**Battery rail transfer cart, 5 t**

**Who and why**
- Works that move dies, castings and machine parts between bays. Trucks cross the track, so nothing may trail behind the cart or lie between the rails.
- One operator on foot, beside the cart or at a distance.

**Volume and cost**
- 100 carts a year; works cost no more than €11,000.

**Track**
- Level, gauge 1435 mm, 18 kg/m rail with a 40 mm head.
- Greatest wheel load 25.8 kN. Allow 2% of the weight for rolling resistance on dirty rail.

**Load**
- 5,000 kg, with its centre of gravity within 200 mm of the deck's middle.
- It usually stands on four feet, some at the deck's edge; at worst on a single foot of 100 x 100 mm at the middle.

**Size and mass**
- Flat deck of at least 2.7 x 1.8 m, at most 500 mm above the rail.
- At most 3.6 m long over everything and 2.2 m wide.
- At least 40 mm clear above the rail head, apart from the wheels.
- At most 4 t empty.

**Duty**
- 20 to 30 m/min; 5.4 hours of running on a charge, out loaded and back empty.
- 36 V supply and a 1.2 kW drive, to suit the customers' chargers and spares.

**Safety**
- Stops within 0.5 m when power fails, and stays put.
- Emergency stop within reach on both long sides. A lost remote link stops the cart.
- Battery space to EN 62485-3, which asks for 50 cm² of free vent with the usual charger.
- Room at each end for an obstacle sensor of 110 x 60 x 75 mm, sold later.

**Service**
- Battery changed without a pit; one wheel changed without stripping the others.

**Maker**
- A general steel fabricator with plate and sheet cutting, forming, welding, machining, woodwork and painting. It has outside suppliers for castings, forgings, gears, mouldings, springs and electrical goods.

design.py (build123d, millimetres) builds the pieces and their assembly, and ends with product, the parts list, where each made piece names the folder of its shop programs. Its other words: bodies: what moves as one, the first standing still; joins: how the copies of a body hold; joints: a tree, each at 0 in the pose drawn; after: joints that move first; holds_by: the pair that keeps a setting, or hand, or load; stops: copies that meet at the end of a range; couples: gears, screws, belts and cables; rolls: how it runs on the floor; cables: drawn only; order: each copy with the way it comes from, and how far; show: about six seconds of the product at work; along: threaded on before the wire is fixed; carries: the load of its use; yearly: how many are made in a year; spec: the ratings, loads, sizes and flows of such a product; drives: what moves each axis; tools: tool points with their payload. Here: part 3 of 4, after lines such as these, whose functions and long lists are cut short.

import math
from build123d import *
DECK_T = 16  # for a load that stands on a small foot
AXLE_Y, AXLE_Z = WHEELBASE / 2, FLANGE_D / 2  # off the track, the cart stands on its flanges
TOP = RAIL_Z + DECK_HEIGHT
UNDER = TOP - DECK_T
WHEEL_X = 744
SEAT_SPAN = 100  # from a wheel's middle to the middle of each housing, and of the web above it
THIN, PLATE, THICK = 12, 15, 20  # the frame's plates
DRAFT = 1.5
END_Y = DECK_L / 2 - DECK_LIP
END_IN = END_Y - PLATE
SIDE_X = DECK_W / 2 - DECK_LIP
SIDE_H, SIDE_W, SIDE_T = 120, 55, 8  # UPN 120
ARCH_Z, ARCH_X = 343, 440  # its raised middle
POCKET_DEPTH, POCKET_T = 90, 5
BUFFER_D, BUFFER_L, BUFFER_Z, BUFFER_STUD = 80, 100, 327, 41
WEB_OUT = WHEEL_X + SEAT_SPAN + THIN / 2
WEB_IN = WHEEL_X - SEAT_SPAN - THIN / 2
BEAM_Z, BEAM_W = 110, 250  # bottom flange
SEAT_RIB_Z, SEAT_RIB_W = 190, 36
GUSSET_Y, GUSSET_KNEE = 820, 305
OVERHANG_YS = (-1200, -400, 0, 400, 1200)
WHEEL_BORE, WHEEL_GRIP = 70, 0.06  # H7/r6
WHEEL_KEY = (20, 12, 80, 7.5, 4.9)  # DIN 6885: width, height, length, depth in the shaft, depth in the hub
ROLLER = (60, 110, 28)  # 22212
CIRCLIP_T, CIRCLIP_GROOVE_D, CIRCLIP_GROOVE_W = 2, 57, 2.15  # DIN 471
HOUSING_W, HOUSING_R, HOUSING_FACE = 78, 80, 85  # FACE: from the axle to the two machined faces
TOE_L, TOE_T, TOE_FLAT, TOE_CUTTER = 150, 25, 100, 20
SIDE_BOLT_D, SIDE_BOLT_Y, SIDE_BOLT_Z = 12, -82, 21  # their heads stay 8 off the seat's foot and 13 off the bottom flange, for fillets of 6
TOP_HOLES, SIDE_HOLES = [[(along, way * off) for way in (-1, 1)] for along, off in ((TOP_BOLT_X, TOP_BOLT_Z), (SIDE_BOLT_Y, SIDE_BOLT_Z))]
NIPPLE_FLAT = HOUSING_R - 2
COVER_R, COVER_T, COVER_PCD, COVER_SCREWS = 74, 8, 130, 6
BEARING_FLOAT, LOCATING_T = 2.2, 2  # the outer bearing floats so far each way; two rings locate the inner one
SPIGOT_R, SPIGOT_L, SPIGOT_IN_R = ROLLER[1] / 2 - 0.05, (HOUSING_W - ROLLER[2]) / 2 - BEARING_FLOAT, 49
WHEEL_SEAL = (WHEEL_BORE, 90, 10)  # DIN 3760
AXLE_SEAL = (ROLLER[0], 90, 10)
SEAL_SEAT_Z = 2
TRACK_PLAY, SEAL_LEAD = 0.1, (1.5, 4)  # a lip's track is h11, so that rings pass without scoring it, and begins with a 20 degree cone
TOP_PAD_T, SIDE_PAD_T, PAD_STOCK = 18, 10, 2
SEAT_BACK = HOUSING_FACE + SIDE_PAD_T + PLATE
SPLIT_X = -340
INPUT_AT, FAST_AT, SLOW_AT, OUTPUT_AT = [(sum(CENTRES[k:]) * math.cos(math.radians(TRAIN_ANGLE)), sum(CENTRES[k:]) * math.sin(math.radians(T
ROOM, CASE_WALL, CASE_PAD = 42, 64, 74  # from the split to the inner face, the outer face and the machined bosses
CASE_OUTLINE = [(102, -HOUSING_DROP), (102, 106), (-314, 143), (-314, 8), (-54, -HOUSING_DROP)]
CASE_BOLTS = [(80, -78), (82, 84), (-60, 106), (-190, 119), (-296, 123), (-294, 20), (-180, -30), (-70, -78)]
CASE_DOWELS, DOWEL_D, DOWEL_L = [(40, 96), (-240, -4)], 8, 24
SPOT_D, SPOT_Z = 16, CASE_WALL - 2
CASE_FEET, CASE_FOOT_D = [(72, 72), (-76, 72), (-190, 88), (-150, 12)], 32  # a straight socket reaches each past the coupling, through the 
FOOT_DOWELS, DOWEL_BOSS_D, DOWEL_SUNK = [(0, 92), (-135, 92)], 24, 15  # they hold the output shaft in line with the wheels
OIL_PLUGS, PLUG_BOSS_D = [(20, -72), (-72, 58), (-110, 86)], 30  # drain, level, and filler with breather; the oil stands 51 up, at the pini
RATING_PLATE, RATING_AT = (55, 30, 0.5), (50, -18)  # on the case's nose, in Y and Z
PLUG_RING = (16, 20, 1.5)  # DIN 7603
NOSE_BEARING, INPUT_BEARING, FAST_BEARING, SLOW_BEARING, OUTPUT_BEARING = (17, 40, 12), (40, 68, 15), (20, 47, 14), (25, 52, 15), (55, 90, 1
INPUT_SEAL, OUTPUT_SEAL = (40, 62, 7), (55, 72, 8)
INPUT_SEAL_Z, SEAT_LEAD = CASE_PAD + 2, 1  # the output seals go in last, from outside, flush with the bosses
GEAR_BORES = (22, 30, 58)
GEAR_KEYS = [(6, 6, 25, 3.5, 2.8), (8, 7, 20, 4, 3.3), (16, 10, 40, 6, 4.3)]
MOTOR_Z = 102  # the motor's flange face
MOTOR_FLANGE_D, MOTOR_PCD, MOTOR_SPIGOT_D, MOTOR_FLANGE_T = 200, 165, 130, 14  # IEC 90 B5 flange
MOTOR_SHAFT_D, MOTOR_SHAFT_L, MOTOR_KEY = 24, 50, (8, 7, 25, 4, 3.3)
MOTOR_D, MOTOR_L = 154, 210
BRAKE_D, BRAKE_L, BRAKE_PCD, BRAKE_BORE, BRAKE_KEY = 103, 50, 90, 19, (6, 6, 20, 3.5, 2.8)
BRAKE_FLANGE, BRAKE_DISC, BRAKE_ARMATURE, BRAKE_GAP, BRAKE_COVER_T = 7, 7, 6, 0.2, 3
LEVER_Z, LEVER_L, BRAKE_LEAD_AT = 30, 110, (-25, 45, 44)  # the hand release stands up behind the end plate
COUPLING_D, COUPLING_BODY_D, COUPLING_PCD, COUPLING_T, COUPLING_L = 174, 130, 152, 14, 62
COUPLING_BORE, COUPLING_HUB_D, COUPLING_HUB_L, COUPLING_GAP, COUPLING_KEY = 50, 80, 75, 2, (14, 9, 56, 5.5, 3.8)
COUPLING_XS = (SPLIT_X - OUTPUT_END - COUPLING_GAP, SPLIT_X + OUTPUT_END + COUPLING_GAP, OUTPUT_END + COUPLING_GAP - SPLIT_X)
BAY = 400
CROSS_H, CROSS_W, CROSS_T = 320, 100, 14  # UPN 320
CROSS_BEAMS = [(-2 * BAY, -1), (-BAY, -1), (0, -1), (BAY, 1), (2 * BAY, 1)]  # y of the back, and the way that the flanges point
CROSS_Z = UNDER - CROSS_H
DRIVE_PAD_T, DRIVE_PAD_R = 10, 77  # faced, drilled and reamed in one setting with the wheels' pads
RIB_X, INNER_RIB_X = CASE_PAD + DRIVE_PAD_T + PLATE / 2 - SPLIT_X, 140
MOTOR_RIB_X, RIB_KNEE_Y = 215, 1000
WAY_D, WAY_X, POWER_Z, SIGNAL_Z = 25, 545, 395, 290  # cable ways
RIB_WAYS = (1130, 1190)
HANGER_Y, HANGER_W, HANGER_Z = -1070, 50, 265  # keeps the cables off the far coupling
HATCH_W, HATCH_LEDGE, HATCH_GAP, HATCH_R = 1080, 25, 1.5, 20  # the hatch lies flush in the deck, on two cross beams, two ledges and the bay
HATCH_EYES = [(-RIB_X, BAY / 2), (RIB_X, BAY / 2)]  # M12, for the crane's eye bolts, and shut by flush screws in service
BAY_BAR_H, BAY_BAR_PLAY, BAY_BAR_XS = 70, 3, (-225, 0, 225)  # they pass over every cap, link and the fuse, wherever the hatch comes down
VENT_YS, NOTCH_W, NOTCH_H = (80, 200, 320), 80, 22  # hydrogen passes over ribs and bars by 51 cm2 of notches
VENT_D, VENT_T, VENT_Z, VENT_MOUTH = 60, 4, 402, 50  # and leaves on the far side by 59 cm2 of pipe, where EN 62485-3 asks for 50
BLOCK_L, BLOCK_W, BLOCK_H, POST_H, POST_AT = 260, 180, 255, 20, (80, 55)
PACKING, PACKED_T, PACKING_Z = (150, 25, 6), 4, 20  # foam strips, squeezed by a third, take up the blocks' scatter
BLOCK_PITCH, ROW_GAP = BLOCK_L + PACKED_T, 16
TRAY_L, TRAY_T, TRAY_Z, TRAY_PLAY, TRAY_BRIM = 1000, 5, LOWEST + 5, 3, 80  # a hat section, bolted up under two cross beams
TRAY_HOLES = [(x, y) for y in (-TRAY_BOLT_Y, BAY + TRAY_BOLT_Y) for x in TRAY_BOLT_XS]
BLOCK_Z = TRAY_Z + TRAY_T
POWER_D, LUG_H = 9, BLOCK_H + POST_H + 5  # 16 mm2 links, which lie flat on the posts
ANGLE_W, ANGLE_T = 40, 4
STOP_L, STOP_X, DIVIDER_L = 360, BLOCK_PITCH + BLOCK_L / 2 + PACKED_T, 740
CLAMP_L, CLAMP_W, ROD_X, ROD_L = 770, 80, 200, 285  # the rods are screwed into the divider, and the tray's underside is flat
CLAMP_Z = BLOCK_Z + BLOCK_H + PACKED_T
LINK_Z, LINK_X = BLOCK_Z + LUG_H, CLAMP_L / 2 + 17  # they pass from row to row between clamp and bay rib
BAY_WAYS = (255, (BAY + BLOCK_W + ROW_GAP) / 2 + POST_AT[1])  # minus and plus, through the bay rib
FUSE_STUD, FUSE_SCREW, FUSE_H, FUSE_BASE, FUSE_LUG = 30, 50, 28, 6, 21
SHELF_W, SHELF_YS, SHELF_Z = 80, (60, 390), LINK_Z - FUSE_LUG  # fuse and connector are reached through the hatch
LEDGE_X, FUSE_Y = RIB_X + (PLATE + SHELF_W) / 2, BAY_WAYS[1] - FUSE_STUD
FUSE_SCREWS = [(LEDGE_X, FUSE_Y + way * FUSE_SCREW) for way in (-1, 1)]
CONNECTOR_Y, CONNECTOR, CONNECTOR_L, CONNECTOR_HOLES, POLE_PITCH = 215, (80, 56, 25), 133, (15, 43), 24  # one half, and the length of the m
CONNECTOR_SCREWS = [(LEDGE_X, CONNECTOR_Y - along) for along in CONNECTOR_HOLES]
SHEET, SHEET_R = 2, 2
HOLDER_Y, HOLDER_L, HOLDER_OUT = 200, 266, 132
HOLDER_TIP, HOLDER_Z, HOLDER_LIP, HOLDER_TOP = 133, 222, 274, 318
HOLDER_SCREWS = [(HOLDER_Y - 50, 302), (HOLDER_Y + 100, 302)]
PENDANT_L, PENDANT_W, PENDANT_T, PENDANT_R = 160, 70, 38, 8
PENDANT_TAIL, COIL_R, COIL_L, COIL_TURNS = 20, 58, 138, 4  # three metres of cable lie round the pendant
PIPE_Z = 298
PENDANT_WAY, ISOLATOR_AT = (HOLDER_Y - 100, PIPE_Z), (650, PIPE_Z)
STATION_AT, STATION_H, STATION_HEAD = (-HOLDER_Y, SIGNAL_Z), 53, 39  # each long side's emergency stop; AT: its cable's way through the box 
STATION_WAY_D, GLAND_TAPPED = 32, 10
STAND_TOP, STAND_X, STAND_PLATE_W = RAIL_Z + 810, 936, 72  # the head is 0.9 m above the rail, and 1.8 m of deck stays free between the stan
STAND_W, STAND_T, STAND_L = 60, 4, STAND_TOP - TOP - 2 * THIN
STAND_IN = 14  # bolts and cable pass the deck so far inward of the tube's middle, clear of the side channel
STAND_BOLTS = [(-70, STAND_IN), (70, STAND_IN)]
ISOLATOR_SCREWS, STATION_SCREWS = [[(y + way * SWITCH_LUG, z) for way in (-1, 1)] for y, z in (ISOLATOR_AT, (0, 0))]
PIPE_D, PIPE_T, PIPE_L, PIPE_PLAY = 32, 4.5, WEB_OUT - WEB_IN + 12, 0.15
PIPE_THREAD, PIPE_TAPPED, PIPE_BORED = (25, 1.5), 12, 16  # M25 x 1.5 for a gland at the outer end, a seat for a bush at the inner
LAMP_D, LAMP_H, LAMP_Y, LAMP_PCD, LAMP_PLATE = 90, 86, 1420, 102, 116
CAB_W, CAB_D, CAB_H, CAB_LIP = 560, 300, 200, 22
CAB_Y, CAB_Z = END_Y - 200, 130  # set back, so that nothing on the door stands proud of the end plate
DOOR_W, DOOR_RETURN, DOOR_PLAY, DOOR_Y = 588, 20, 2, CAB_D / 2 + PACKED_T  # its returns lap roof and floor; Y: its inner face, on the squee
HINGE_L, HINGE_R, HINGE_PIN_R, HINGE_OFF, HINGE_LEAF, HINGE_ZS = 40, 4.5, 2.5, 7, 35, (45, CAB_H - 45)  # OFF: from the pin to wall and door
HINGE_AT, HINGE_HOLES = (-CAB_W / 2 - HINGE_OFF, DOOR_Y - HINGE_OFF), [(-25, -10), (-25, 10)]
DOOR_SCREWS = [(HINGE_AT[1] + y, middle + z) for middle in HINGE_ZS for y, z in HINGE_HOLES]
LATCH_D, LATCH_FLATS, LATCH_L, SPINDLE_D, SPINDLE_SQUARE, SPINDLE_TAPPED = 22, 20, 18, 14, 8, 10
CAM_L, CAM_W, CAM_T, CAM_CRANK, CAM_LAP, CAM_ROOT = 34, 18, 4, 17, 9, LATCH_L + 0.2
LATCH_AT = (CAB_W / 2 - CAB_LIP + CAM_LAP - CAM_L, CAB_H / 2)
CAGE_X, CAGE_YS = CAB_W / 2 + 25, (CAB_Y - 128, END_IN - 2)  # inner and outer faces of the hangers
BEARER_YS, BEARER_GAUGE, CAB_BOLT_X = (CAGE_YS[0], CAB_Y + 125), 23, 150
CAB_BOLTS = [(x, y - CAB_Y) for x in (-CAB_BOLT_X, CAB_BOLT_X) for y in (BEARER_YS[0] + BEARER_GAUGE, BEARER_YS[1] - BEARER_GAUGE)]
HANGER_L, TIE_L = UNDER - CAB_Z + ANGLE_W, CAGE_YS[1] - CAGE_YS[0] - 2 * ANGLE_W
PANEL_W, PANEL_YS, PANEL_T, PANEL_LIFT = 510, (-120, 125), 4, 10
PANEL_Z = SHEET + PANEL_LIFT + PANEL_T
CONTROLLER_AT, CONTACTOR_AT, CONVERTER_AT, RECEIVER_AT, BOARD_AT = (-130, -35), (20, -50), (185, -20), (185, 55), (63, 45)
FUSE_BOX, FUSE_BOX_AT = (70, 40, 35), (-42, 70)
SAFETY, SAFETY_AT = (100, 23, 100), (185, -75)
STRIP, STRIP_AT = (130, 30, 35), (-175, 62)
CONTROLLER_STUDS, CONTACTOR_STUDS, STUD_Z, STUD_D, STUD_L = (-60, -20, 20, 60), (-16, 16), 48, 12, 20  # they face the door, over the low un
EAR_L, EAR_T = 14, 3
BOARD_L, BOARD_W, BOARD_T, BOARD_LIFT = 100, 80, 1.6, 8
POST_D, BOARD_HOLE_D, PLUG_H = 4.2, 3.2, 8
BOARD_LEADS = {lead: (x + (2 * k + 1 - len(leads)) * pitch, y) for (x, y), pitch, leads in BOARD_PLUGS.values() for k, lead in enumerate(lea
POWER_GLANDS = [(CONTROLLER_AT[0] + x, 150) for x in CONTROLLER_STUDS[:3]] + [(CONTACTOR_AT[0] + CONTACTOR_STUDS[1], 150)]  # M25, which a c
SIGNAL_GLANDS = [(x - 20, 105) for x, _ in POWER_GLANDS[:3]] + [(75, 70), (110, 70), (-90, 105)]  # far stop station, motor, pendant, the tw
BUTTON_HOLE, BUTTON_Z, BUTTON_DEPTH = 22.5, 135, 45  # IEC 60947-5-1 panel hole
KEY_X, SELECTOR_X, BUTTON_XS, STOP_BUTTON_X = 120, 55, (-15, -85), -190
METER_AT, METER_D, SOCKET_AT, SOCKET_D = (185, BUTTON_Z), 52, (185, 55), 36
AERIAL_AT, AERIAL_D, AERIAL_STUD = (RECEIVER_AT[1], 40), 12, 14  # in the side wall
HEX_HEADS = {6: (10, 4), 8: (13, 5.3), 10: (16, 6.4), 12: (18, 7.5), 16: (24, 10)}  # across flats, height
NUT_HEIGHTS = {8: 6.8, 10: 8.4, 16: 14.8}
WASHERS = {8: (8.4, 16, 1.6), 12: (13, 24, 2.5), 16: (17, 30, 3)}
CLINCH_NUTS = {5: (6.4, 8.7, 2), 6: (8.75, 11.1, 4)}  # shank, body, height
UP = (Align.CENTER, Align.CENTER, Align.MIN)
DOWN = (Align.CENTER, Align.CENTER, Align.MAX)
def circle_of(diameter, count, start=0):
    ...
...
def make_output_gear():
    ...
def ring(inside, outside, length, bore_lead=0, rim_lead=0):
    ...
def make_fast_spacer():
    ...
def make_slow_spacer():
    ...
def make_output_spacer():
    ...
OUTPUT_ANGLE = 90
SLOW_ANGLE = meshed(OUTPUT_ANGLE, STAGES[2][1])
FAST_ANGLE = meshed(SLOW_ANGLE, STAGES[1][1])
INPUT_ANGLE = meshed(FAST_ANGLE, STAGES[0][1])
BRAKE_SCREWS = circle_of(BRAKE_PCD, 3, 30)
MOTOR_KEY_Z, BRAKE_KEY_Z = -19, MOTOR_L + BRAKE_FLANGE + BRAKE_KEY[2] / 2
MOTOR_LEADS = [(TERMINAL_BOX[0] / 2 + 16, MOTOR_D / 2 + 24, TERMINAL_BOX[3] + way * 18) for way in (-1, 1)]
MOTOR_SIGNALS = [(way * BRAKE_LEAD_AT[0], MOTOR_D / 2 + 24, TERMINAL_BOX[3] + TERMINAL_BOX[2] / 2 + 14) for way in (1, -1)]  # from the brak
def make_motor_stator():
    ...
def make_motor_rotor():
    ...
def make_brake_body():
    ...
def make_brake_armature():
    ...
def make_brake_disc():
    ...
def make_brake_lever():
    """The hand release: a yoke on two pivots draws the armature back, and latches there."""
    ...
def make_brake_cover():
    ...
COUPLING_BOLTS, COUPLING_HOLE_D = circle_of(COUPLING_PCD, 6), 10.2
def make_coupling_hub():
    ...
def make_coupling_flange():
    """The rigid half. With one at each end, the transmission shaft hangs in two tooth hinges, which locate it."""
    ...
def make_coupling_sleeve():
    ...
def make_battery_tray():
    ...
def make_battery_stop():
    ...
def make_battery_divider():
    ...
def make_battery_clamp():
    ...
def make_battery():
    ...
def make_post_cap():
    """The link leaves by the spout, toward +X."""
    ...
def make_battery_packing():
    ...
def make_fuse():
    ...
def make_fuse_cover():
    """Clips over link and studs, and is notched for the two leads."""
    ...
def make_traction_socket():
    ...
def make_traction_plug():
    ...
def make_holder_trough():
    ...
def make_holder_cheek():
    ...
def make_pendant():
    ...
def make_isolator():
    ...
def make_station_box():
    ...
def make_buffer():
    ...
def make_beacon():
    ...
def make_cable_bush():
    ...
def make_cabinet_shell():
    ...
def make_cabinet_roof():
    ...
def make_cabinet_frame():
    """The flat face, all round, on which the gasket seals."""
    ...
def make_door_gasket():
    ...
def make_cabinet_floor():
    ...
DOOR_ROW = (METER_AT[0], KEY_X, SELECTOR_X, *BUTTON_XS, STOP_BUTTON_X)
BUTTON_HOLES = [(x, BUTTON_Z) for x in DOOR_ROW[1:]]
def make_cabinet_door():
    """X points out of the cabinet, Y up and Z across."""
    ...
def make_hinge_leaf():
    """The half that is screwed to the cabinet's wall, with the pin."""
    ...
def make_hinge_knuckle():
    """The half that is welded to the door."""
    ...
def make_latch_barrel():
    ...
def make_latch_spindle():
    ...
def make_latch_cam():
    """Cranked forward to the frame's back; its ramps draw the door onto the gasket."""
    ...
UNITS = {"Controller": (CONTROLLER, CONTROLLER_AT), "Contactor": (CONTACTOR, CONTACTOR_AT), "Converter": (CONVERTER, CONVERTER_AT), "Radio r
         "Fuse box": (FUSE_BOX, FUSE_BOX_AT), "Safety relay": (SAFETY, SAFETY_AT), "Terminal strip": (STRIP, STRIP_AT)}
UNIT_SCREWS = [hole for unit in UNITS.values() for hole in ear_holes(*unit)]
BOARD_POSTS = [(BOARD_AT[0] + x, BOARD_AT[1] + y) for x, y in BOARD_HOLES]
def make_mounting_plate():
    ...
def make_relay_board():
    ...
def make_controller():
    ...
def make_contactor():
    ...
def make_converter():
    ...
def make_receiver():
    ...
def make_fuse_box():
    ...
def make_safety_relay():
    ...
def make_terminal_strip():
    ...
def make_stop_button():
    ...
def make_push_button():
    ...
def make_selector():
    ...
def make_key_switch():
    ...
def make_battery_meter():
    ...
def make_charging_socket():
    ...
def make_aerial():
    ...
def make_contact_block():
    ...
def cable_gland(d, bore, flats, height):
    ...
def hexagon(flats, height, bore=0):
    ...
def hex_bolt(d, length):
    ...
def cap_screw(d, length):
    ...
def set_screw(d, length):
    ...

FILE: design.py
def lock_nut(d):
    flats = HEX_HEADS[d][0]
    with BuildPart() as nut:
        add(hexagon(flats, NUT_HEIGHTS[d]))
        with Locations((0, 0, NUT_HEIGHTS[d])):
            Cone(0.47 * flats, 0.4 * flats, 0.3 * d, align=UP)
        Hole(d / 2)
    return nut.part


def clinch_nut(d):
    shank, body, height = CLINCH_NUTS[d]
    with BuildPart() as part:
        Cylinder(body / 2, height, align=UP)
        Cylinder(shank / 2, 0.9, align=DOWN)
        Hole(d / 2)
    return part.part


def parallel_key(key):
    with BuildPart() as part:
        with BuildSketch():
            SlotOverall(key[2], key[0])
        extrude(amount=key[1])
    return part.part


def ball_row(bearing):
    """Radius of the row, and radius of a ball."""
    return (bearing[0] + bearing[1]) / 4, 0.14 * (bearing[1] - bearing[0])


def ring_with_balls(bearing):
    (bore, _, width), (row, ball) = bearing, ball_row(bearing)
    with BuildPart() as inner:
        add(ring(bore, 2 * row - 1.2 * ball, width, bore_lead=0.6))
        with Locations((0, 0, width / 2)), PolarLocations(row, int(2 * row / ball)):
            Sphere(ball)
    return inner.part


def grooved_ring(bearing):
    (_, outside, width), (row, ball) = bearing, ball_row(bearing)
    with BuildPart() as outer:
        add(ring(2 * row + 1.2 * ball, outside, width, rim_lead=0.3))
        with Locations((0, 0, width / 2)):
            Torus(row, ball + 0.03, mode=Mode.SUBTRACT)
    return outer.part


RACE_R = 50  # the spherical raceway of the 22212


def make_roller_inner():
    half = ROLLER[2] / 2
    with BuildPart() as inner:
        with BuildSketch(Plane.XZ):
            Circle(RACE_R - 0.05)
            Polygon((ROLLER[0] / 2, -half), (37, -half), (37, 1.5 - half), (RACE_R, 1.5 - half), (RACE_R, -1), (39, -1), (39, 1), (RACE_R, 1), (RACE_R, half - 1.5), (37, half - 1.5), (37, half), (ROLLER[0] / 2, half), align=None, mode=Mode.INTERSECT)
        revolve(axis=Axis.Z)
        chamfer([edge for edge in inner.edges().filter_by(GeomType.CIRCLE) if abs(edge.radius - ROLLER[0] / 2) < 0.01], 1.5)
    return inner.part


def make_roller_outer():
    with BuildPart() as outer:
        Cylinder(ROLLER[1] / 2, ROLLER[2])
        chamfer(outer.edges().filter_by(GeomType.CIRCLE), 1.5)
        Sphere(RACE_R, mode=Mode.SUBTRACT)
    return outer.part


def lip_seal(size):
    bore, outside, width = (size[0] - TRACK_PLAY) / 2, size[1] / 2, size[2]
    with BuildPart() as seal:
        revolve(half_section([(bore + 1, 0), (outside, 0), (outside, width), (outside - 2, width), (outside - 2, 2), (bore + 3, 2), (bore + 3, width - 1), (bore, width - 1), (bore, width - 3)]), Axis.Z)
    return seal.part


def make_circlip():
    inner = CIRCLIP_GROOVE_D / 2
    with BuildPart() as clip:
        with BuildSketch():
            with Locations((0, 1.2)):
                Circle(inner + 4.6)
            with Locations((0, -inner - 2)):
                RectangleRounded(17, 10, 2)
            Circle(inner, mode=Mode.SUBTRACT)
            Rectangle(6, 2 * inner, align=(Align.CENTER, Align.MAX), mode=Mode.SUBTRACT)
            with Locations((-5.7, -inner - 4), (5.7, -inner - 4)):
                Circle(1.25, mode=Mode.SUBTRACT)
        extrude(amount=CIRCLIP_T)
    return clip.part


def make_grease_nipple():
    with BuildPart() as nipple:
        add(hexagon(11, 3))
        revolve(half_section([(0, -5.5), (5, -5.5), (5, 0), (4, 3), (2.4, 6), (3.25, 8.5), (2, 10.5), (0, 10.5)]), Axis.Z)
    return nipple.part


def make_oil_plug():
    with BuildPart() as plug:
        Cylinder(10.5, 3, align=UP)
        Cylinder(8, 12, align=DOWN)
        with BuildSketch(Plane.XY.offset(3)):
            RegularPolygon(4, 6, major_radius=False)
        extrude(amount=-7.5, mode=Mode.SUBTRACT)
    return plug.part


def make_breather():
    with BuildPart() as plug:
        add(hexagon(22, 7))
        Cylinder(8, 12, align=DOWN)
        Cylinder(9, 16, align=UP)
    return plug.part


def rod(d, length, align):
    with BuildPart() as pin:
        Cylinder(d / 2, length, align=align)
        chamfer(pin.edges().filter_by(GeomType.CIRCLE), 0.7)
    return pin.part


# ================================================================ places
X, Y, Z = Vector(1, 0, 0), Vector(0, 1, 0), Vector(0, 0, 1)


def at(origin, x_dir, z_dir):
    return Plane(origin, x_dir=x_dir, z_dir=z_dir).location


def facing(z, way):
    """On the axis at z, looking along it or back."""
    return Pos(0, 0, z) * Rot(0 if way > 0 else 180, 0, 0)


def lengthwise(x, way=1, y=0):
    """For a plate drawn in (y, z)."""
    return at((x, y, 0), way * Y, way * X)


def crosswise(y, way=1, x=0):
    """For a plate drawn in (x, z)."""
    return at((x, y, 0), way * X, -way * Y)


def copies(shape, places):
    return [place * shape for place in places]


def around(place, points, z=0):
    return [place * Pos(x, y, z) for x, y in points]


SIDES, ENDS = (1, -1), (-1, 1)
CORNERS = [(side, end) for end in ENDS for side in SIDES]  # the two driven wheels come first
WHEELS = [at((side * WHEEL_X, end * AXLE_Y, AXLE_Z), Z, side * X) for side, end in CORNERS]
SEAT_XS = [(side * (WHEEL_X + way * SEAT_SPAN), end) for side, end in CORNERS for way in (1, -1)]  # outer, then inner
SEATS = [at((x, end * AXLE_Y, AXLE_Z), end * Y, end * X) for x, end in SEAT_XS]
ROLLERS = [wheel * facing(way * SEAT_SPAN, way) for wheel in WHEELS for way in (1, -1)]
WHEEL_SIDE = [place * facing(-HOUSING_W / 2, -1) * Rot(0, 0, 90) for place in ROLLERS]
FAR_SIDE = [place * facing(HOUSING_W / 2, 1) * Rot(0, 0, 90) for place in ROLLERS]
THROUGH = (1, 3)  # the housings that a drive shaft runs through
BLIND = [k for k in range(8) if k not in THROUGH]
TOP_BOLTS = [seat * at((x, HOUSING_FACE - TOE_T, z), X, -Y) for seat in SEATS for x, z in TOP_HOLES]

DRIVE = at((SPLIT_X, -AXLE_Y, AXLE_Z), Y, X)
OUTPUT, SLOW, FAST, INPUT = [DRIVE * Pos(*centre) * Rot(0, 0, angle) for centre, angle in ((OUTPUT_AT, OUTPUT_ANGLE), (SLOW_AT, SLOW_ANGLE), (FAST_AT, FAST_ANGLE), (INPUT_AT, INPUT_ANGLE))]
MOTOR, ROTOR = DRIVE * Pos(*INPUT_AT, MOTOR_Z), INPUT * Pos(0, 0, MOTOR_Z)
BRAKE = MOTOR * Pos(0, 0, MOTOR_L)
CASE_BACK = [DRIVE * Pos(x, y) * facing(-CASE_PAD - DRIVE_PAD_T - PLATE, -1) for x, y in CASE_FEET]
CASE_NOSE = DRIVE * Pos(CASE_OUTLINE[2][0], RATING_AT[0]) * Rot(0, -DRAFT, 0) * at((0, 0, RATING_AT[1]), Y, -X)
LINE_SHAFT = at((sum(COUPLING_XS[1:]) / 2, -AXLE_Y, AXLE_Z), Z, X)
COUPLINGS = [at((x, -AXLE_Y, AXLE_Z), Z, X) for x in COUPLING_XS]
HALVES = [place * facing(0, way) for place in COUPLINGS for way in (-1, 1)]  # from the far wheel to the near one
TOOTHED, RIGID = (0, 1, 2, 5), (3, 4)

BLOCKS = [Pos(way * x, (BAY + way * (BLOCK_W + ROW_GAP)) / 2, BLOCK_Z) * Rot(0, 0, 90 - way * 90) for way in (-1, 1) for x in (-BLOCK_PITCH, 0, BLOCK_PITCH)]  # in series
PACKING_SPOTS = [at((0, BLOCK_W / 2, PACKING_Z), X, Y), Pos(0, (CLAMP_W - BLOCK_W - ROW_GAP - PACKING[1]) / 2, BLOCK_H), *[at((way * BLOCK_L / 2, 0, PACKING_Z), Y, way * X) for way in (1, -1)]]
PACKINGS = [(k, BLOCKS[k] * place) for k in range(6) for place in PACKING_SPOTS[:3 if k % 3 else 4]]  # side, top and end; the first block of a row has one at both ends
POSTS = [block * at((pole * POST_AT[0], POST_AT[1], BLOCK_H), pole * X, Z) for block in BLOCKS for pole in (-1, 1)]  # from the string's minus to its plus
TRAY_BOLTS = around(facing(CROSS_Z - TRAY_T, -1), [(x, -y) for x, y in TRAY_HOLES])
FUSE = at((LEDGE_X, FUSE_Y, SHELF_Z), Y, Z)
TRACTION = at((LEDGE_X, CONNECTOR_Y, SHELF_Z), -Y, Z)
ROD_ENDS = [Pos(x, BAY / 2, CLAMP_Z + THIN) for x in (-ROD_X, ROD_X)]
BUFFERS = [at((side * WHEEL_X, end * END_Y, BUFFER_Z), X, end * Y) for side, end in CORNERS]
LAMPS = [Pos(end * RIB_X, end * LAMP_Y) * facing(ARCH_Z - THIN, -1) for end in ENDS]
END_RIBS = [(x, end) for end, inner in ((-1, MOTOR_RIB_X), (1, CAGE_X - PLATE / 2)) for x in (-RIB_X, -inner, inner, RIB_X)][1:]  # the drive bracket stands in the first place
DECK_RIBS = [(x, y, way) for y, way in CROSS_BEAMS[1:4] for x in (-RIB_X, -INNER_RIB_X, INNER_RIB_X, RIB_X)]
PIPES = [at((side * WEB_OUT, y, z), Y, -side * X) for side, (y, z) in ((1, PENDANT_WAY), (1, ISOLATOR_AT), (-1, STATION_AT), (1, STATION_AT))]
STATIONS = [at((side * STAND_X, STATION_AT[0], STAND_TOP), side * Y, Z) for side in SIDES]
HOLDER = crosswise(HOLDER_Y, x=WEB_OUT)
PENDANT = Pos(WEB_OUT + HOLDER_OUT / 2, HOLDER_Y + (PENDANT_L - COIL_L) / 2 + PENDANT_TAIL, HOLDER_Z + SHEET)

CABINET = Pos(0, CAB_Y, CAB_Z)
PANEL = CABINET * Pos(0, 0, PANEL_Z)
GLANDS = [CABINET * at((x, -CAB_D / 2, z), X, -Y) for x, z in POWER_GLANDS + SIGNAL_GLANDS]
CAGE_ENDS = list(zip(CAGE_YS, (1, -1)))
HINGES = [CABINET * Pos(*HINGE_AT, z) for z in HINGE_ZS]
HINGE_WALL = [CABINET * at((-CAB_W / 2, y, z), Y, X) for y, z in DOOR_SCREWS]
AERIAL = CABINET * at((CAB_W / 2, *AERIAL_AT), Y, X)


def on_door(x, z, depth=0):
    return CABINET * at((x, DOOR_Y + SHEET - depth, z), -X, Y)


LATCH = on_door(*LATCH_AT) * Rot(0, 0, 180)
BUSH_BEAMS = [(k, -WAY_X, z) for k in range(5) for z in (POWER_Z, SIGNAL_Z)] + [(k, WAY_X, z) for k in (3, 4) for z in (POWER_Z, SIGNAL_Z)] + [(2, WAY_X, SIGNAL_Z)]
BUSHES = [(f"Cross beam-{k + 1}", (x, CROSS_BEAMS[k][0], z), -CROSS_BEAMS[k][1] * Y) for k, x, z in BUSH_BEAMS]
BUSHES += [(name, (x - PLATE / 2, -y, POWER_Z), -X) for name, x in (("Drive bracket-1", -RIB_X), ("End rib-1", -MOTOR_RIB_X)) for y in RIB_WAYS]
BUSHES += [("Cable hanger-1", (-WAY_X, HANGER_Y - PLATE / 2, z), -Y) for z in (POWER_Z, SIGNAL_Z)]
BUSHES += [(f"Cable pipe-{k + 1}", (pipe * Pos(0, 0, PIPE_L)).position, way) for k, (pipe, way) in enumerate(zip(PIPES, (-X, -X, X, -X)))]
BUSHES += [("Bay rib-2", (RIB_X - PLATE / 2, y, LINK_Z), -X) for y in BAY_WAYS]
BUSHES += [("Deck-1", (side * (STAND_X - STAND_IN), STATION_AT[0], UNDER), -Z) for side in SIDES]


if __name__ == "__main__":
    seal_covers = WHEEL_SIDE + [FAR_SIDE[k] for k in THROUGH]
    assembly = Compound(children=[
        Pos(0, 0, UNDER) * make_deck(),  # Deck-1
        Pos(0, 0, UNDER) * make_hatch(),  # Hatch-1
        Pos(0, 0, UNDER + PACKED_T) * make_hatch_seal(),  # Hatch seal-1
        *copies(set_screw(12, DECK_T), [Pos(x, y, TOP) for x, y in HATCH_EYES]),  # Blanking screw
        *copies(make_hatch_ledge(), [Pos(side * HATCH_W / 2, BAY / 2, UNDER) for side in SIDES]),  # Hatch ledge
        *copies(make_top_flange(), [Pos(side * WHEEL_X, 0, UNDER - THICK) for side in SIDES]),  # Top flange
        *copies(make_wired_web(), [lengthwise(x) for x, _ in SEAT_XS[:2]]),  # Wired web
        *copies(make_beam_web(), [lengthwise(x) for x, _ in SEAT_XS[2:4]]),  # Beam web
        *copies(make_diaphragm(), [crosswise(y, x=side * WHEEL_X) for side in SIDES for y, _ in CROSS_BEAMS]),  # Diaphragm
        *copies(make_bottom_flange(), [Pos(side * WHEEL_X, 0, BEAM_Z) for side in SIDES]),  # Bottom flange
        *copies(make_cable_pipe(), PIPES),  # Cable pipe
        *copies(make_vent_pipe(), [at((SIDE_T - SIDE_X, y, VENT_Z), Y, X) for y in VENT_YS]),  # Vent pipe
        *copies(make_wheel_seat(), SEATS),  # Wheel seat
        *copies(make_top_pad(), [seat * at((0, HOUSING_FACE + TOP_PAD_T, 0), X, -Y) for seat in SEATS]),  # Top pad
        *copies(make_side_pad(), [seat * at((-HOUSING_FACE - SIDE_PAD_T, 0, 0), Y, X) for seat in SEATS]),  # Side pad
        *copies(make_seat_foot(), [lengthwise(x, end) for x, end in SEAT_XS]),  # Seat foot
        *copies(make_seat_rib(), [at((0, 0, SEAT_RIB_Z), side * X, side * end * Z) for side, end in CORNERS]),  # Seat rib
        *copies(make_lifting_gusset(), [crosswise(end * GUSSET_Y, side) for side, end in CORNERS]),  # Lifting gusset
        *copies(make_overhang_rib(), [crosswise(y, side) for side in SIDES for y in OVERHANG_YS]),  # Overhang rib

        at((SIDE_X, 0, UNDER - SIDE_H / 2), Z, -Y) * make_side_channel(),  # Side channel-1
        at((-SIDE_X, 0, UNDER - SIDE_H / 2), Z, Y) * make_vented_channel(),  # Vented channel-1
        *copies(make_stand_foot(), [station * Pos(0, 0, TOP - STAND_TOP) for station in STATIONS]),  # Stand foot
        *copies(make_stand_tube(), [station * Pos(0, 0, -THIN - STAND_L) for station in STATIONS]),  # Stand tube
        *copies(make_stand_head(), [station * Pos(0, 0, -THIN) for station in STATIONS]),  # Stand head
        *copies(hex_bolt(10, 25), [bolt for station in STATIONS for bolt in around(station, STAND_BOLTS, TOP + THIN - STAND_TOP)]),  # Stand bolt
        *copies(make_cross_beam(), [at((0, y, UNDER - CROSS_H / 2), Z, -way * X) for y, way in CROSS_BEAMS]),  # Cross beam
        *copies(make_deck_rib(), [lengthwise(x, way, y) for x, y, way in DECK_RIBS]),  # Deck rib
        *copies(make_bay_rib(), [lengthwise(x) for x in (-RIB_X, RIB_X)]),  # Bay rib
        *copies(make_bay_bar(), [lengthwise(x) for x in BAY_BAR_XS]),  # Bay bar
        Pos(0, 0, SHELF_Z - THIN) * make_fuse_shelf(),  # Fuse shelf-1
        crosswise(HANGER_Y, x=-WAY_X) * make_cable_hanger(),  # Cable hanger-1
        *copies(make_end_rib(), [lengthwise(x, end) for x, end in END_RIBS]),  # End rib
        lengthwise(-RIB_X, -1) * make_drive_bracket(),  # Drive bracket-1
        DRIVE * Pos(0, 0, -CASE_PAD - DRIVE_PAD_T) * make_drive_pad(),  # Drive pad-1
        *copies(make_end_plate(), [crosswise(end * END_IN, -end) for end in ENDS]),  # End plate
        *copies(make_pocket_wall(), [at((0, end * END_IN, POCKET_Z), -end * X, Z) for end in ENDS]),  # Pocket wall
        *copies(make_pocket_floor(), [at((0, end * END_IN, POCKET_Z - POCKET_T), -end * X, Z) for end in ENDS]),  # Pocket floor
        *copies(make_lamp_plate(), [lamp * facing(0, -1) for lamp in LAMPS]),  # Lamp plate
        *copies(make_cage_hanger(), [at((side * CAGE_X, y, UNDER - HANGER_L / 2), side * X, side * way * Z) for y, way in CAGE_ENDS for side in SIDES]),  # Cage hanger
        *copies(make_cage_bearer(), [at((0, y, CAB_Z), way * Y, -way * X) for y, way in zip(BEARER_YS, (1, -1))]),  # Cage bearer
        *copies(make_cage_tie(), [at((side * CAGE_X, sum(CAGE_YS) / 2, CAB_Z - ANGLE_W), side * X, -side * Y) for side in SIDES]),  # Cage tie

        *copies(make_wheel(), WHEELS),  # Wheel
        *copies(make_drive_shaft(), WHEELS[:2]),  # Drive shaft
        *copies(make_idle_shaft(), WHEELS[2:]),  # Idle shaft
        *copies(parallel_key(WHEEL_KEY), [wheel * key_plane(WHEEL_KEY, WHEEL_BORE, 0).location for wheel in WHEELS]),  # Wheel key
        *copies(make_bearing_housing(), SEATS),  # Bearing housing
        *copies(make_roller_inner(), ROLLERS),  # Roller bearing inner
        *copies(make_roller_outer(), ROLLERS),  # Roller bearing outer
        *copies(make_circlip(), [place * Pos(0, 0, ROLLER[2] / 2) for place in ROLLERS]),  # Circlip
        *copies(ring(2 * SPIGOT_IN_R, 2 * SPIGOT_R, LOCATING_T), [place * facing(way * ROLLER[2] / 2, way) for place in ROLLERS[1::2] for way in (-1, 1)]),  # Locating ring
        *copies(make_seal_cover(), seal_covers),  # Seal cover
        *copies(make_blind_cover(), [FAR_SIDE[k] for k in BLIND]),  # Blind cover
        *copies(lip_seal(WHEEL_SEAL), [place * facing(SEAL_SEAT_Z, -1) for place in WHEEL_SIDE]),  # Wheel seal
        *copies(lip_seal(AXLE_SEAL), [FAR_SIDE[k] * facing(SEAL_SEAT_Z, -1) for k in THROUGH]),  # Axle seal
        *copies(hex_bolt(8, 20), [screw for place in WHEEL_SIDE + FAR_SIDE for screw in around(place, COVER_HOLES, COVER_T)]),  # Cover screw
        *copies(make_grease_nipple(), [seat * at((NIPPLE_FLAT, 0, 0), Y, X) for seat in SEATS]),  # Grease nipple
        *copies(ring(*WASHERS[16]), TOP_BOLTS + [place * facing(-PLATE, -1) for place in BUFFERS]),  # Washer M16
        *copies(hex_bolt(16, 45), [place * Pos(0, 0, WASHERS[16][2]) for place in TOP_BOLTS]),  # Top bolt
        *copies(cap_screw(SIDE_BOLT_D, 45), [seat * at((-SEAT_BACK, y, z), Y, -X) for seat in SEATS for y, z in SIDE_HOLES]),  # Side bolt

        DRIVE * make_gearcase(),  # Gearcase-1
        DRIVE * make_gearcase_lid(),  # Gearcase lid-1
        CASE_NOSE * make_rating_plate(),  # Rating plate-1
        DRIVE * Pos(*INPUT_AT) * make_motor_adapter(),  # Motor adapter-1
        INPUT * make_input_pinion(),  # Input pinion-1
        FAST * make_fast_layshaft(),  # Fast layshaft-1
        SLOW * make_slow_layshaft(),  # Slow layshaft-1
        OUTPUT * make_output_shaft(),  # Output shaft-1
        FAST * make_first_gear(),  # First gear-1
        SLOW * make_second_gear(),  # Second gear-1
        OUTPUT * make_output_gear(),  # Output gear-1
        FAST * key_plane(GEAR_KEYS[0], GEAR_BORES[0], key_z(0)).location * parallel_key(GEAR_KEYS[0]),  # First gear key-1
        SLOW * key_plane(GEAR_KEYS[1], GEAR_BORES[1], key_z(1)).location * parallel_key(GEAR_KEYS[1]),  # Second gear key-1
        OUTPUT * key_plane(GEAR_KEYS[2], GEAR_BORES[2], key_z(2)).location * parallel_key(GEAR_KEYS[2]),  # Output gear key-1
        FAST * Pos(0, 0, -ROOM) * make_fast_spacer(),  # Fast spacer-1
        SLOW * facing(ROOM, -1) * make_slow_spacer(),  # Slow spacer-1
        OUTPUT * Pos(0, 0, -ROOM) * make_output_spacer(),  # Output spacer-1
        INPUT * facing(-ROOM, -1) * ring_with_balls(NOSE_BEARING),  # Nose bearing inner-1
        INPUT * facing(-ROOM, -1) * grooved_ring(NOSE_BEARING),  # Nose bearing outer-1
        INPUT * facing(ROOM, 1) * ring_with_balls(INPUT_BEARING),  # Input bearing inner-1
        INPUT * facing(ROOM, 1) * grooved_ring(INPUT_BEARING),  # Input bearing outer-1
        *copies(ring_with_balls(FAST_BEARING), [FAST * facing(way * ROOM, way) for way in (-1, 1)]),  # Fast bearing inner
        *copies(grooved_ring(FAST_BEARING), [FAST * facing(way * ROOM, way) for way in (-1, 1)]),  # Fast bearing outer
        *copies(ring_with_balls(SLOW_BEARING), [SLOW * facing(way * ROOM, way) for way in (-1, 1)]),  # Slow bearing inner
        *copies(grooved_ring(SLOW_BEARING), [SLOW * facing(way * ROOM, way) for way in (-1, 1)]),  # Slow bearing outer
        *copies(ring_with_balls(OUTPUT_BEARING), [OUTPUT * facing(way * ROOM, way) for way in (-1, 1)]),  # Output bearing inner
        *copies(grooved_ring(OUTPUT_BEARING), [OUTPUT * facing(way * ROOM, way) for way in (-1, 1)]),  # Output bearing outer
        *copies(lip_seal(OUTPUT_SEAL), [DRIVE * facing(way * CASE_PAD, -way) for way in (-1, 1)]),  # Output seal
        INPUT * facing(INPUT_SEAL_Z + INPUT_SEAL[2], -1) * lip_seal(INPUT_SEAL),  # Input seal-1
        *copies(rod(DOWEL_D, DOWEL_L, UP), around(DRIVE, CASE_DOWELS, -DOWEL_L / 2) + around(DRIVE, FOOT_DOWELS, DOWEL_SUNK - DOWEL_L - CASE_PAD)),  # Dowel
        *copies(cap_screw(8, 80), around(DRIVE, CASE_BOLTS, SPOT_Z)),  # Case screw
        *copies(cap_screw(8, 30), around(DRIVE, ADAPTER_SCREWS, ADAPTER_HEAD_Z)),  # Adapter screw
        *copies(ring(*PLUG_RING), around(DRIVE, OIL_PLUGS, CASE_PAD)),  # Sealing ring
        *copies(make_oil_plug(), around(DRIVE, OIL_PLUGS[:2], CASE_PAD + PLUG_RING[2])),  # Oil plug
        DRIVE * Pos(*OIL_PLUGS[2], CASE_PAD + PLUG_RING[2]) * make_breather(),  # Breather-1
        *copies(ring(*WASHERS[12]), CASE_BACK + TRAY_BOLTS),  # Washer M12
        *copies(hex_bolt(12, 45), [place * Pos(0, 0, WASHERS[12][2]) for place in CASE_BACK]),  # Bolt M12
        MOTOR * make_motor_stator(),  # Motor stator-1
        ROTOR * make_motor_rotor(),  # Motor rotor-1
        ROTOR * key_plane(MOTOR_KEY, MOTOR_SHAFT_D, MOTOR_KEY_Z).location * parallel_key(MOTOR_KEY),  # Motor key-1
        ROTOR * key_plane(BRAKE_KEY, BRAKE_BORE, BRAKE_KEY_Z).location * parallel_key(BRAKE_KEY),  # Brake key-1
        *copies(hex_bolt(10, 25), around(MOTOR, MOTOR_BOLTS, MOTOR_FLANGE_T)),  # Motor bolt
        BRAKE * make_brake_body(),  # Brake body-1
        BRAKE * Pos(0, 0, BRAKE_FLANGE + BRAKE_DISC) * make_brake_armature(),  # Brake armature-1
        ROTOR * Pos(0, 0, MOTOR_L + BRAKE_FLANGE) * make_brake_disc(),  # Brake disc-1
        BRAKE * Pos(0, 0, BRAKE_L) * make_brake_cover(),  # Brake cover-1
        BRAKE * Pos(0, 0, LEVER_Z) * make_brake_lever(),  # Brake lever-1
        *copies(cap_screw(5, 65), around(BRAKE, BRAKE_SCREWS, BRAKE_L + BRAKE_COVER_T)),  # Brake screw
        LINE_SHAFT * make_transmission_shaft(),  # Transmission shaft-1
        *copies(make_coupling_hub(), [HALVES[k] for k in TOOTHED]),  # Coupling hub
        *copies(make_coupling_sleeve(), [HALVES[k] for k in TOOTHED]),  # Coupling sleeve
        *copies(make_coupling_flange(), [HALVES[k] for k in RIGID]),  # Coupling flange
        *copies(parallel_key(COUPLING_KEY), [half * key_plane(COUPLING_KEY, COUPLING_BORE, COUPLING_GAP + COUPLING_HUB_L / 2).location for half in HALVES]),  # Coupling key
        *copies(hex_bolt(10, 45), [bolt for half in HALVES[::2] for bolt in around(half, COUPLING_BOLTS, COUPLING_T)]),  # Coupling bolt
        *copies(lock_nut(10), [place for half in HALVES[1::2] for place in around(half, COUPLING_BOLTS, COUPLING_T)]),  # Coupling nut

        lengthwise(0) * make_battery_tray(),  # Battery tray-1
        *copies(make_battery_stop(), [at((side * STOP_X, BAY / 2, BLOCK_Z), side * X, -side * Y) for side in SIDES]),  # Battery stop
        at((0, BAY / 2, BLOCK_Z + ROW_GAP / 2), Y, X) * make_battery_divider(),  # Battery divider-1
        *copies(hex_bolt(12, 20), [place * Pos(0, 0, WASHERS[12][2]) for place in TRAY_BOLTS]),  # Tray bolt
        *copies(make_battery(), BLOCKS),  # Battery
        *copies(make_post_cap(), POSTS),  # Post cap
        *copies(make_battery_packing(), [place for _, place in PACKINGS]),  # Battery packing
        Pos(0, BAY / 2, CLAMP_Z) * make_battery_clamp(),  # Battery clamp-1
        *copies(rod(8, ROD_L, DOWN), [Pos(x, BAY / 2, BLOCK_Z + 1 + ROD_L) for x in (-ROD_X, ROD_X)]),  # Tie rod
        *copies(ring(*WASHERS[8]), ROD_ENDS),  # Washer M8
        *copies(lock_nut(8), [place * Pos(0, 0, WASHERS[8][2]) for place in ROD_ENDS]),  # Tie rod nut
        FUSE * make_fuse(),  # Fuse-1
        FUSE * make_fuse_cover(),  # Fuse cover-1
        *copies(cap_screw(5, 16), [Pos(x, y, SHELF_Z + FUSE_BASE) for x, y in FUSE_SCREWS]),  # Fuse screw
        TRACTION * make_traction_socket(),  # Traction socket-1
        TRACTION * make_traction_plug(),  # Traction plug-1
        *copies(cap_screw(6, 35), [Pos(x, y, SHELF_Z + CONNECTOR[2]) for x, y in CONNECTOR_SCREWS]),  # Connector screw
        *copies(make_cable_bush(), [at(spot, X if way == -Z else Z, way) for _, spot, way in BUSHES]),  # Cable bush

        *copies(make_buffer(), BUFFERS),  # Buffer
        *copies(lock_nut(16), [place * facing(-PLATE - WASHERS[16][2], -1) for place in BUFFERS]),  # Buffer nut
        *copies(make_beacon(), LAMPS),  # Beacon
        *copies(cap_screw(5, 12), [screw for lamp in LAMPS for screw in around(lamp, LAMP_SCREWS, 4)]),  # Screw M5
        HOLDER * make_holder_trough(),  # Holder trough-1
        *copies(make_holder_cheek(), [HOLDER * Pos(0, 0, way * (HOLDER_L + SHEET) / 2) for way in (1, -1)]),  # Holder cheek
        PENDANT * make_pendant(),  # Pendant-1
        at((WEB_OUT + SHEET, *PENDANT_WAY), Y, X) * cable_gland(PIPE_THREAD[0], 11, 30, 30),  # Pendant gland-1
        at((WEB_OUT, *ISOLATOR_AT), Y, X) * make_isolator(),  # Isolator-1
        *copies(make_station_box(), STATIONS),  # Stop station box
        *copies(make_stop_button(), [station * Pos(0, 0, STATION_H) for station in STATIONS]),  # Stop station head
        *copies(cable_gland(PIPE_THREAD[0], 10, 30, 30), [at((side * WEB_OUT, *STATION_AT), Y, side * X) for side in SIDES]),  # Stop gland
        *copies(cap_screw(6, 14), around(lengthwise(WEB_OUT), HOLDER_SCREWS, SHEET) + around(lengthwise(WEB_OUT), ISOLATOR_SCREWS, 5) + [screw for station in STATIONS for screw in around(station, STATION_SCREWS, 5)]),  # Screw M6

        CABINET * make_cabinet_floor(),  # Cabinet floor-1
        CABINET * make_cabinet_shell(),  # Cabinet shell-1
        CABINET * Pos(0, 0, CAB_H - SHEET) * make_cabinet_roof(),  # Cabinet roof-1
        CABINET * crosswise(CAB_D / 2) * make_cabinet_frame(),  # Cabinet frame-1
        CABINET * lengthwise(0) * make_cabinet_door(),  # Cabinet door-1
        CABINET * crosswise(DOOR_Y) * make_door_gasket(),  # Door gasket-1
        *copies(make_hinge_leaf(), HINGES),  # Hinge leaf
        *copies(make_hinge_knuckle(), HINGES),  # Hinge knuckle
        *copies(clinch_nut(5), [place * facing(SHEET, 1) for place in HINGE_WALL]),  # Door nut
        *copies(cap_screw(5, 8), [place * facing(-SHEET, -1) for place in HINGE_WALL]),  # Door screw
        LATCH * make_latch_barrel(),  # Latch barrel-1
        LATCH * make_latch_spindle(),  # Latch spindle-1
        LATCH * facing(-SHEET, -1) * hexagon(27, 4, LATCH_D),  # Latch nut-1
        LATCH * make_latch_cam(),  # Latch cam-1
        LATCH * facing(-CAM_ROOT - CAM_T, -1) * hex_bolt(6, 8),  # Latch screw-1
        PANEL * Pos(0, 0, -PANEL_T) * make_mounting_plate(),  # Mounting plate-1
        *copies(clinch_nut(6), around(PANEL, CAB_BOLTS)),  # Plate nut
        *copies(ring(6.4, 14, PANEL_LIFT), around(CABINET, CAB_BOLTS, SHEET)),  # Plate spacer
        *copies(hex_bolt(6, 25), [place * facing(-ANGLE_T, -1) for place in around(CABINET, CAB_BOLTS)]),  # Cabinet bolt
        PANEL * Pos(*CONTROLLER_AT) * make_controller(),  # Controller-1
        PANEL * Pos(*CONTACTOR_AT) * make_contactor(),  # Contactor-1
        PANEL * Pos(*CONVERTER_AT) * make_converter(),  # Converter-1
        PANEL * Pos(*RECEIVER_AT) * make_receiver(),  # Radio receiver-1
        PANEL * Pos(*FUSE_BOX_AT) * make_fuse_box(),  # Fuse box-1
        PANEL * Pos(*SAFETY_AT) * make_safety_relay(),  # Safety relay-1
        PANEL * Pos(*STRIP_AT) * make_terminal_strip(),  # Terminal strip-1
        *copies(cap_screw(4, 8), around(PANEL, UNIT_SCREWS, EAR_T)),  # Unit screw
        *copies(ring(3, POST_D, BOARD_LIFT), around(PANEL, BOARD_POSTS, -PANEL_T)),  # Board post
        PANEL * Pos(*BOARD_AT, BOARD_LIFT - PANEL_T) * make_relay_board(),  # Relay board-1
        *copies(cap_screw(3, 6), around(PANEL, BOARD_POSTS, BOARD_LIFT - PANEL_T + BOARD_T)),  # Board screw
        *copies(cable_gland(25, 10, 30, 30), GLANDS[:4]),  # Power gland
        *copies(hexagon(32, 6, 25), [gland * facing(-SHEET, -1) for gland in GLANDS[:4]]),  # Power gland nut
        *copies(cable_gland(20, 10, 25, 27), GLANDS[4:] + [station * facing(0, -1) for station in STATIONS]),  # Gland
        *copies(hexagon(26, 6, 20), [gland * facing(-SHEET, -1) for gland in GLANDS[4:]]),  # Gland nut
        on_door(KEY_X, BUTTON_Z) * make_key_switch(),  # Key switch-1
        on_door(SELECTOR_X, BUTTON_Z) * make_selector(),  # Selector-1
        *copies(make_push_button(), [on_door(x, BUTTON_Z) for x in BUTTON_XS]),  # Push button
        on_door(STOP_BUTTON_X, BUTTON_Z) * make_stop_button(),  # Emergency stop-1
        *copies(make_contact_block(), [on_door(x, z, SHEET) for x, z in BUTTON_HOLES if x != SELECTOR_X]),  # Contact block
        on_door(SELECTOR_X, BUTTON_Z, SHEET) * make_contact_block(),  # Selector block-1
        on_door(*METER_AT) * make_battery_meter(),  # Battery meter-1
        on_door(*METER_AT, SHEET + 8) * ring(METER_D, METER_D + 10, 8),  # Meter nut-1
        on_door(*SOCKET_AT) * make_charging_socket(),  # Charging socket-1
        on_door(*SOCKET_AT, SHEET + 8) * ring(SOCKET_D, SOCKET_D + 10, 8),  # Socket nut-1
        AERIAL * make_aerial(),  # Aerial-1
        AERIAL * facing(-SHEET, -1) * hexagon(17, 5, AERIAL_D),  # Aerial nut-1
    ])


# ================================================================ wiring
def cable(d, finish, *corners, lead=(), on="frame"):
    """A cable along straight runs, with a bend of three and a half diameters at each corner; lead: (point, way) pairs before them."""
    points = [Vector(corner) for corner in corners]
    runs = [b - a for a, b in zip(points, points[1:])]
    ways = [run.normalized() for run in runs]
    through = [*lead, (points[0], ways[0])]
    for k, corner in enumerate(points[1:-1]):
        room = min(runs[k].length * (0.99 if k == 0 else 0.495), runs[k + 1].length * (0.99 if k == len(runs) - 2 else 0.495))
        back = min(3.5 * d * math.tan(math.radians(ways[k].get_angle(ways[k + 1])) / 2), room)
        through += [(corner - ways[k] * back, ways[k]), (corner + ways[k + 1] * back, ways[k + 1])]
    through.append((points[-1], ways[-1]))
    return {"d": d, "finish": finish, "through": [[on, [round(v, 2) for v in point], [round(v, 4) for v in way]] for point, way in through]}


def spot(place, x=0, y=0, z=0):
    return (place * Pos(x, y, z)).position


def above(point, z):
    return Vector(point.X, point.Y, z)


def jumper(d, finish, a, b, z):
    """From one upright terminal to another, over a level run at z."""
    return cable(d, finish, a, above(a, z), above(b, z), b)


def post(block, pole):
    """Where a lead ends, on the lug that is bolted to a post."""
    return spot(BLOCKS[block], pole * POST_AT[0], POST_AT[1], LUG_H)


def off_row(point):
    """Straight out from the last post of a row."""
    return Vector(math.copysign(LINK_X, point.X), point.Y, LINK_Z)


def terminal(unit, x, y):
    size, place = UNITS[unit]
    return spot(PANEL, place[0] + x, place[1] + y, size[2])


def lug(unit, x, along=9):
    """Where a lead comes down on a stud."""
    size, place = UNITS[unit]
    return spot(PANEL, place[0] + x, place[1] + size[1] / 2 - 1 + along, STUD_Z + STUD_D / 2)


def plug(name):
    return spot(PANEL, BOARD_AT[0] + BOARD_LEADS[name][0], BOARD_AT[1] + BOARD_LEADS[name][1], BOARD_LIFT - PANEL_T + BOARD_T + PLUG_H)


def behind(x, z):
    return spot(on_door(x, z, BUTTON_DEPTH))


def along_door(a, b):
    """From the back of one device in the door to the next."""
    ends = behind(a - 8, BUTTON_Z), behind(b + 8, BUTTON_Z)
    return cable(CONTROL_D, GREY, ends[0], *[end - Y * 16 for end in ends], ends[1], on="cabinet door")


def over_hinge(d, finish, x, *corners):
    """Tied along the door to its hinged side, then free, in a high arch down to the terminal strip. Places are the cabinet's."""
    end, last = terminal("Terminal strip", x - STRIP_AT[0], 0), corners[-1]
    loom = cable(d, finish, *[spot(CABINET, *corner) for corner in (*corners, (x, *last[1:]), (x, last[1], LOOM_TOP))], above(end, CAB_Z + LOOM_TOP), end)
    tied = 2 * len(corners) + 1
    return loom | {"through": [["cabinet door", *point[1:]] for point in loom["through"][:tied]] + loom["through"][tied:]}


def into_cabinet(gland, lane, x):
    """Along one of the lanes behind the cabinet, from x to a gland."""
    entry, y = spot(GLANDS[gland]), CAB_Y - CAB_D / 2 - 66 - 12 * lane
    return [(x, y, entry.Z), (entry.X, y, entry.Z)]


def tail(gland, lane, x, z, end, shift=0):
    """From the last cross beam down to a lane, through a gland, and on to an upright terminal."""
    level = spot(GLANDS[gland]).Z
    return [(x, RISER_YS[0], z), (x + shift, RISER_YS[1], level), *into_cabinet(gland, lane, x + shift), above(end, level), end]


def to_lamp_plug(gland, y, shift):
    entry, end = spot(GLANDS[gland]), plug("lamps") + X * shift
    return [(entry.X, CAB_Y + y, entry.Z), above(end, entry.Z), end]


def to_strip(gland):
    return terminal("Terminal strip", spot(GLANDS[gland]).X - STRIP_AT[0], -10)


CHARGE_D, SIGNAL_D, PENDANT_D, CONTROL_D = 5, 7, 9, 4  # 6 mm2; up to 7 x 0.75 mm2; 12 x 0.5 mm2; the cabinet's looms, of two to twelve cores
SOCKET_LOOM_D, DOOR_LOOM_D, LOOM_Y, LOOM_TOP = 11, 9, DOOR_Y - 19, 175  # 2 x 6 mm2 with the interlock's cores; 16 x 0.5 mm2
DOOR_CHAIN = [x for x in DOOR_ROW if x != SELECTOR_X]  # the selector has a cable of its own
RED, BLACK, GREY = "red rubber", "black rubber", "grey plastic"
PAIR = POWER_D / 2 + 0.2  # half the pitch of two cables in one bush
(STATION_X, STATION_Z), (LAMP_X, LAMP_Z), (SENSE_X, SENSE_Z) = [(x - WAY_X, z + SIGNAL_Z) for x, z in circle_of(SIGNAL_D + 2, 3, 90)]  # three cables in one bush
PENDANT_X, NEAR_X, NEAR_Z = WAY_X - 3.5, WAY_X + 5, SIGNAL_Z - 2  # the pendant's cable and the near stop's, in one bush
RISER_YS = (2 * BAY + 50, 2 * BAY + 160)
MOTOR_MINUS, MOTOR_PLUS, BATTERY_MINUS, BATTERY_PLUS = [lug("Controller", x) for x in CONTROLLER_STUDS]
SWITCHED, LIVE = [lug("Contactor", x) for x in CONTACTOR_STUDS]
FUSE_IN, FUSE_OUT = Vector(LEDGE_X - 7, FUSE_Y + FUSE_STUD, LINK_Z), Vector(LEDGE_X, FUSE_Y - FUSE_STUD - 7, LINK_Z)
SOCKET_MINUS, SOCKET_PLUS, PLUG_MINUS, PLUG_PLUS = [spot(TRACTION, along, way * POLE_PITCH / 2, CONNECTOR[2] / 2) for along in (0, CONNECTOR_L) for way in (-1, 1)]
FROM_BRAKE, SENSE_OUT = [spot(MOTOR, *gland) for gland in MOTOR_SIGNALS]
NEAR_END = terminal("Terminal strip", 53, -10)


def motor_cable(k, finish, stud):
    way = 1 - 2 * k
    x, y, end = -WAY_X - way * PAIR, -RIB_WAYS[0] - way * PAIR, spot(MOTOR, *MOTOR_LEADS[k])
    return cable(POWER_D, finish, *tail(k, k, x, POWER_Z, stud)[::-1], (x, y, POWER_Z), (end.X, y, POWER_Z), (end.X, y, end.Z), end)

def round_from_plug(pole, run, way):
    """A loop, which lets the plug be pulled, and on toward the cross beam's bush."""
    out, y = WAY_X + 22 + way * 7, pole.Y - run
    return [pole, pole - Y * run, (out, y, pole.Z), (out, CONNECTOR_Y - 70, POWER_Z), (WAY_X + way * PAIR, CONNECTOR_Y + 40, POWER_Z)]


def from_stand(k):
    """Down inside a stop stand, through the deck, and in through the box beam."""
    place = STATIONS[k]
    return [spot(place, z=GLAND_TAPPED), spot(place, z=-70), spot(place, y=STAND_IN, z=-230), above(spot(place, y=STAND_IN), STATION_AT[1]), (SIDES[k] * (WEB_IN - 20), *STATION_AT)]


def pendant_coil():
    """From the pendant's tail half a turn out to the wall, then round and round it, layer on layer."""
    tail = spot(PENDANT, 0, -PENDANT_L / 2 - PENDANT_TAIL, PENDANT_T / 2)
    floor, layer = above(tail, HOLDER_Z + SHEET + PAIR), 2 * PAIR
    oval = [(-COIL_R, 0, Y), (-COIL_R, COIL_L, Y), (0, COIL_L + COIL_R, X), (COIL_R, COIL_L, -Y), (COIL_R, 0, -Y), (0, -COIL_R, -X)]
    turns = [(floor + (x, y, k * layer / 6), way) for k, (x, y, way) in enumerate(oval * COIL_TURNS + oval[:4])]
    half_turn = ((tail + floor) / 2 - (COIL_R / 2, COIL_R / 2), (-X - 0.24 * Z).normalized())
    return [(tail, -Y), half_turn, *turns, (above(tail + X * COIL_R, PIPE_Z), -Y)]


# The cabinet's short leads: diameter, finish, the two terminals, and the level of the run between them
LOOMS = [
    (CHARGE_D, RED, lug("Contactor", CONTACTOR_STUDS[1], 17), terminal("Fuse box", 20, -10), 100),
    (CHARGE_D, RED, terminal("Fuse box", -20, -10), terminal("Terminal strip", 60, -10), 80),
    (CHARGE_D, BLACK, lug("Controller", CONTROLLER_STUDS[2], 17), terminal("Terminal strip", 60, 10), 90),
    (CONTROL_D, RED, terminal("Fuse box", -20, 10), terminal("Terminal strip", 50, 0), 70),
    (CONTROL_D, GREY, terminal("Terminal strip", -10, -10), terminal("Controller", -40, 40), 90),
    (CONTROL_D, GREY, terminal("Terminal strip", 40, 0), terminal("Converter", -20, 25), 110),
    (CONTROL_D, GREY, terminal("Terminal strip", 30, 10), terminal("Safety relay", -20, 0), 140),
    (CONTROL_D, GREY, terminal("Terminal strip", 40, 10), terminal("Radio receiver", -40, -25), 110),
    (CONTROL_D, GREY, terminal("Terminal strip", 60, 0), plug("brake"), 70),
    (CONTROL_D, GREY, terminal("Terminal strip", 50, 10), plug("ready"), 100),
    (CONTROL_D, GREY, terminal("Converter", -40, 25), plug("supply"), 70),
    (CONTROL_D, GREY, terminal("Converter", 0, 25), terminal("Radio receiver", 20, -25), 70),
    (CONTROL_D, GREY, terminal("Converter", 40, -25), terminal("Safety relay", 40, 0), 130),
    (CONTROL_D, GREY, terminal("Safety relay", -40, 0), plug("stop"), 130),
    (CONTROL_D, GREY, terminal("Contactor", 20, 10), terminal("Safety relay", 0, 0), 150),
    (CONTROL_D, GREY, terminal("Contactor", -20, 10), plug("contactor"), 110),
    (CONTROL_D, GREY, terminal("Controller", 60, 40), plug("run"), 90),
]
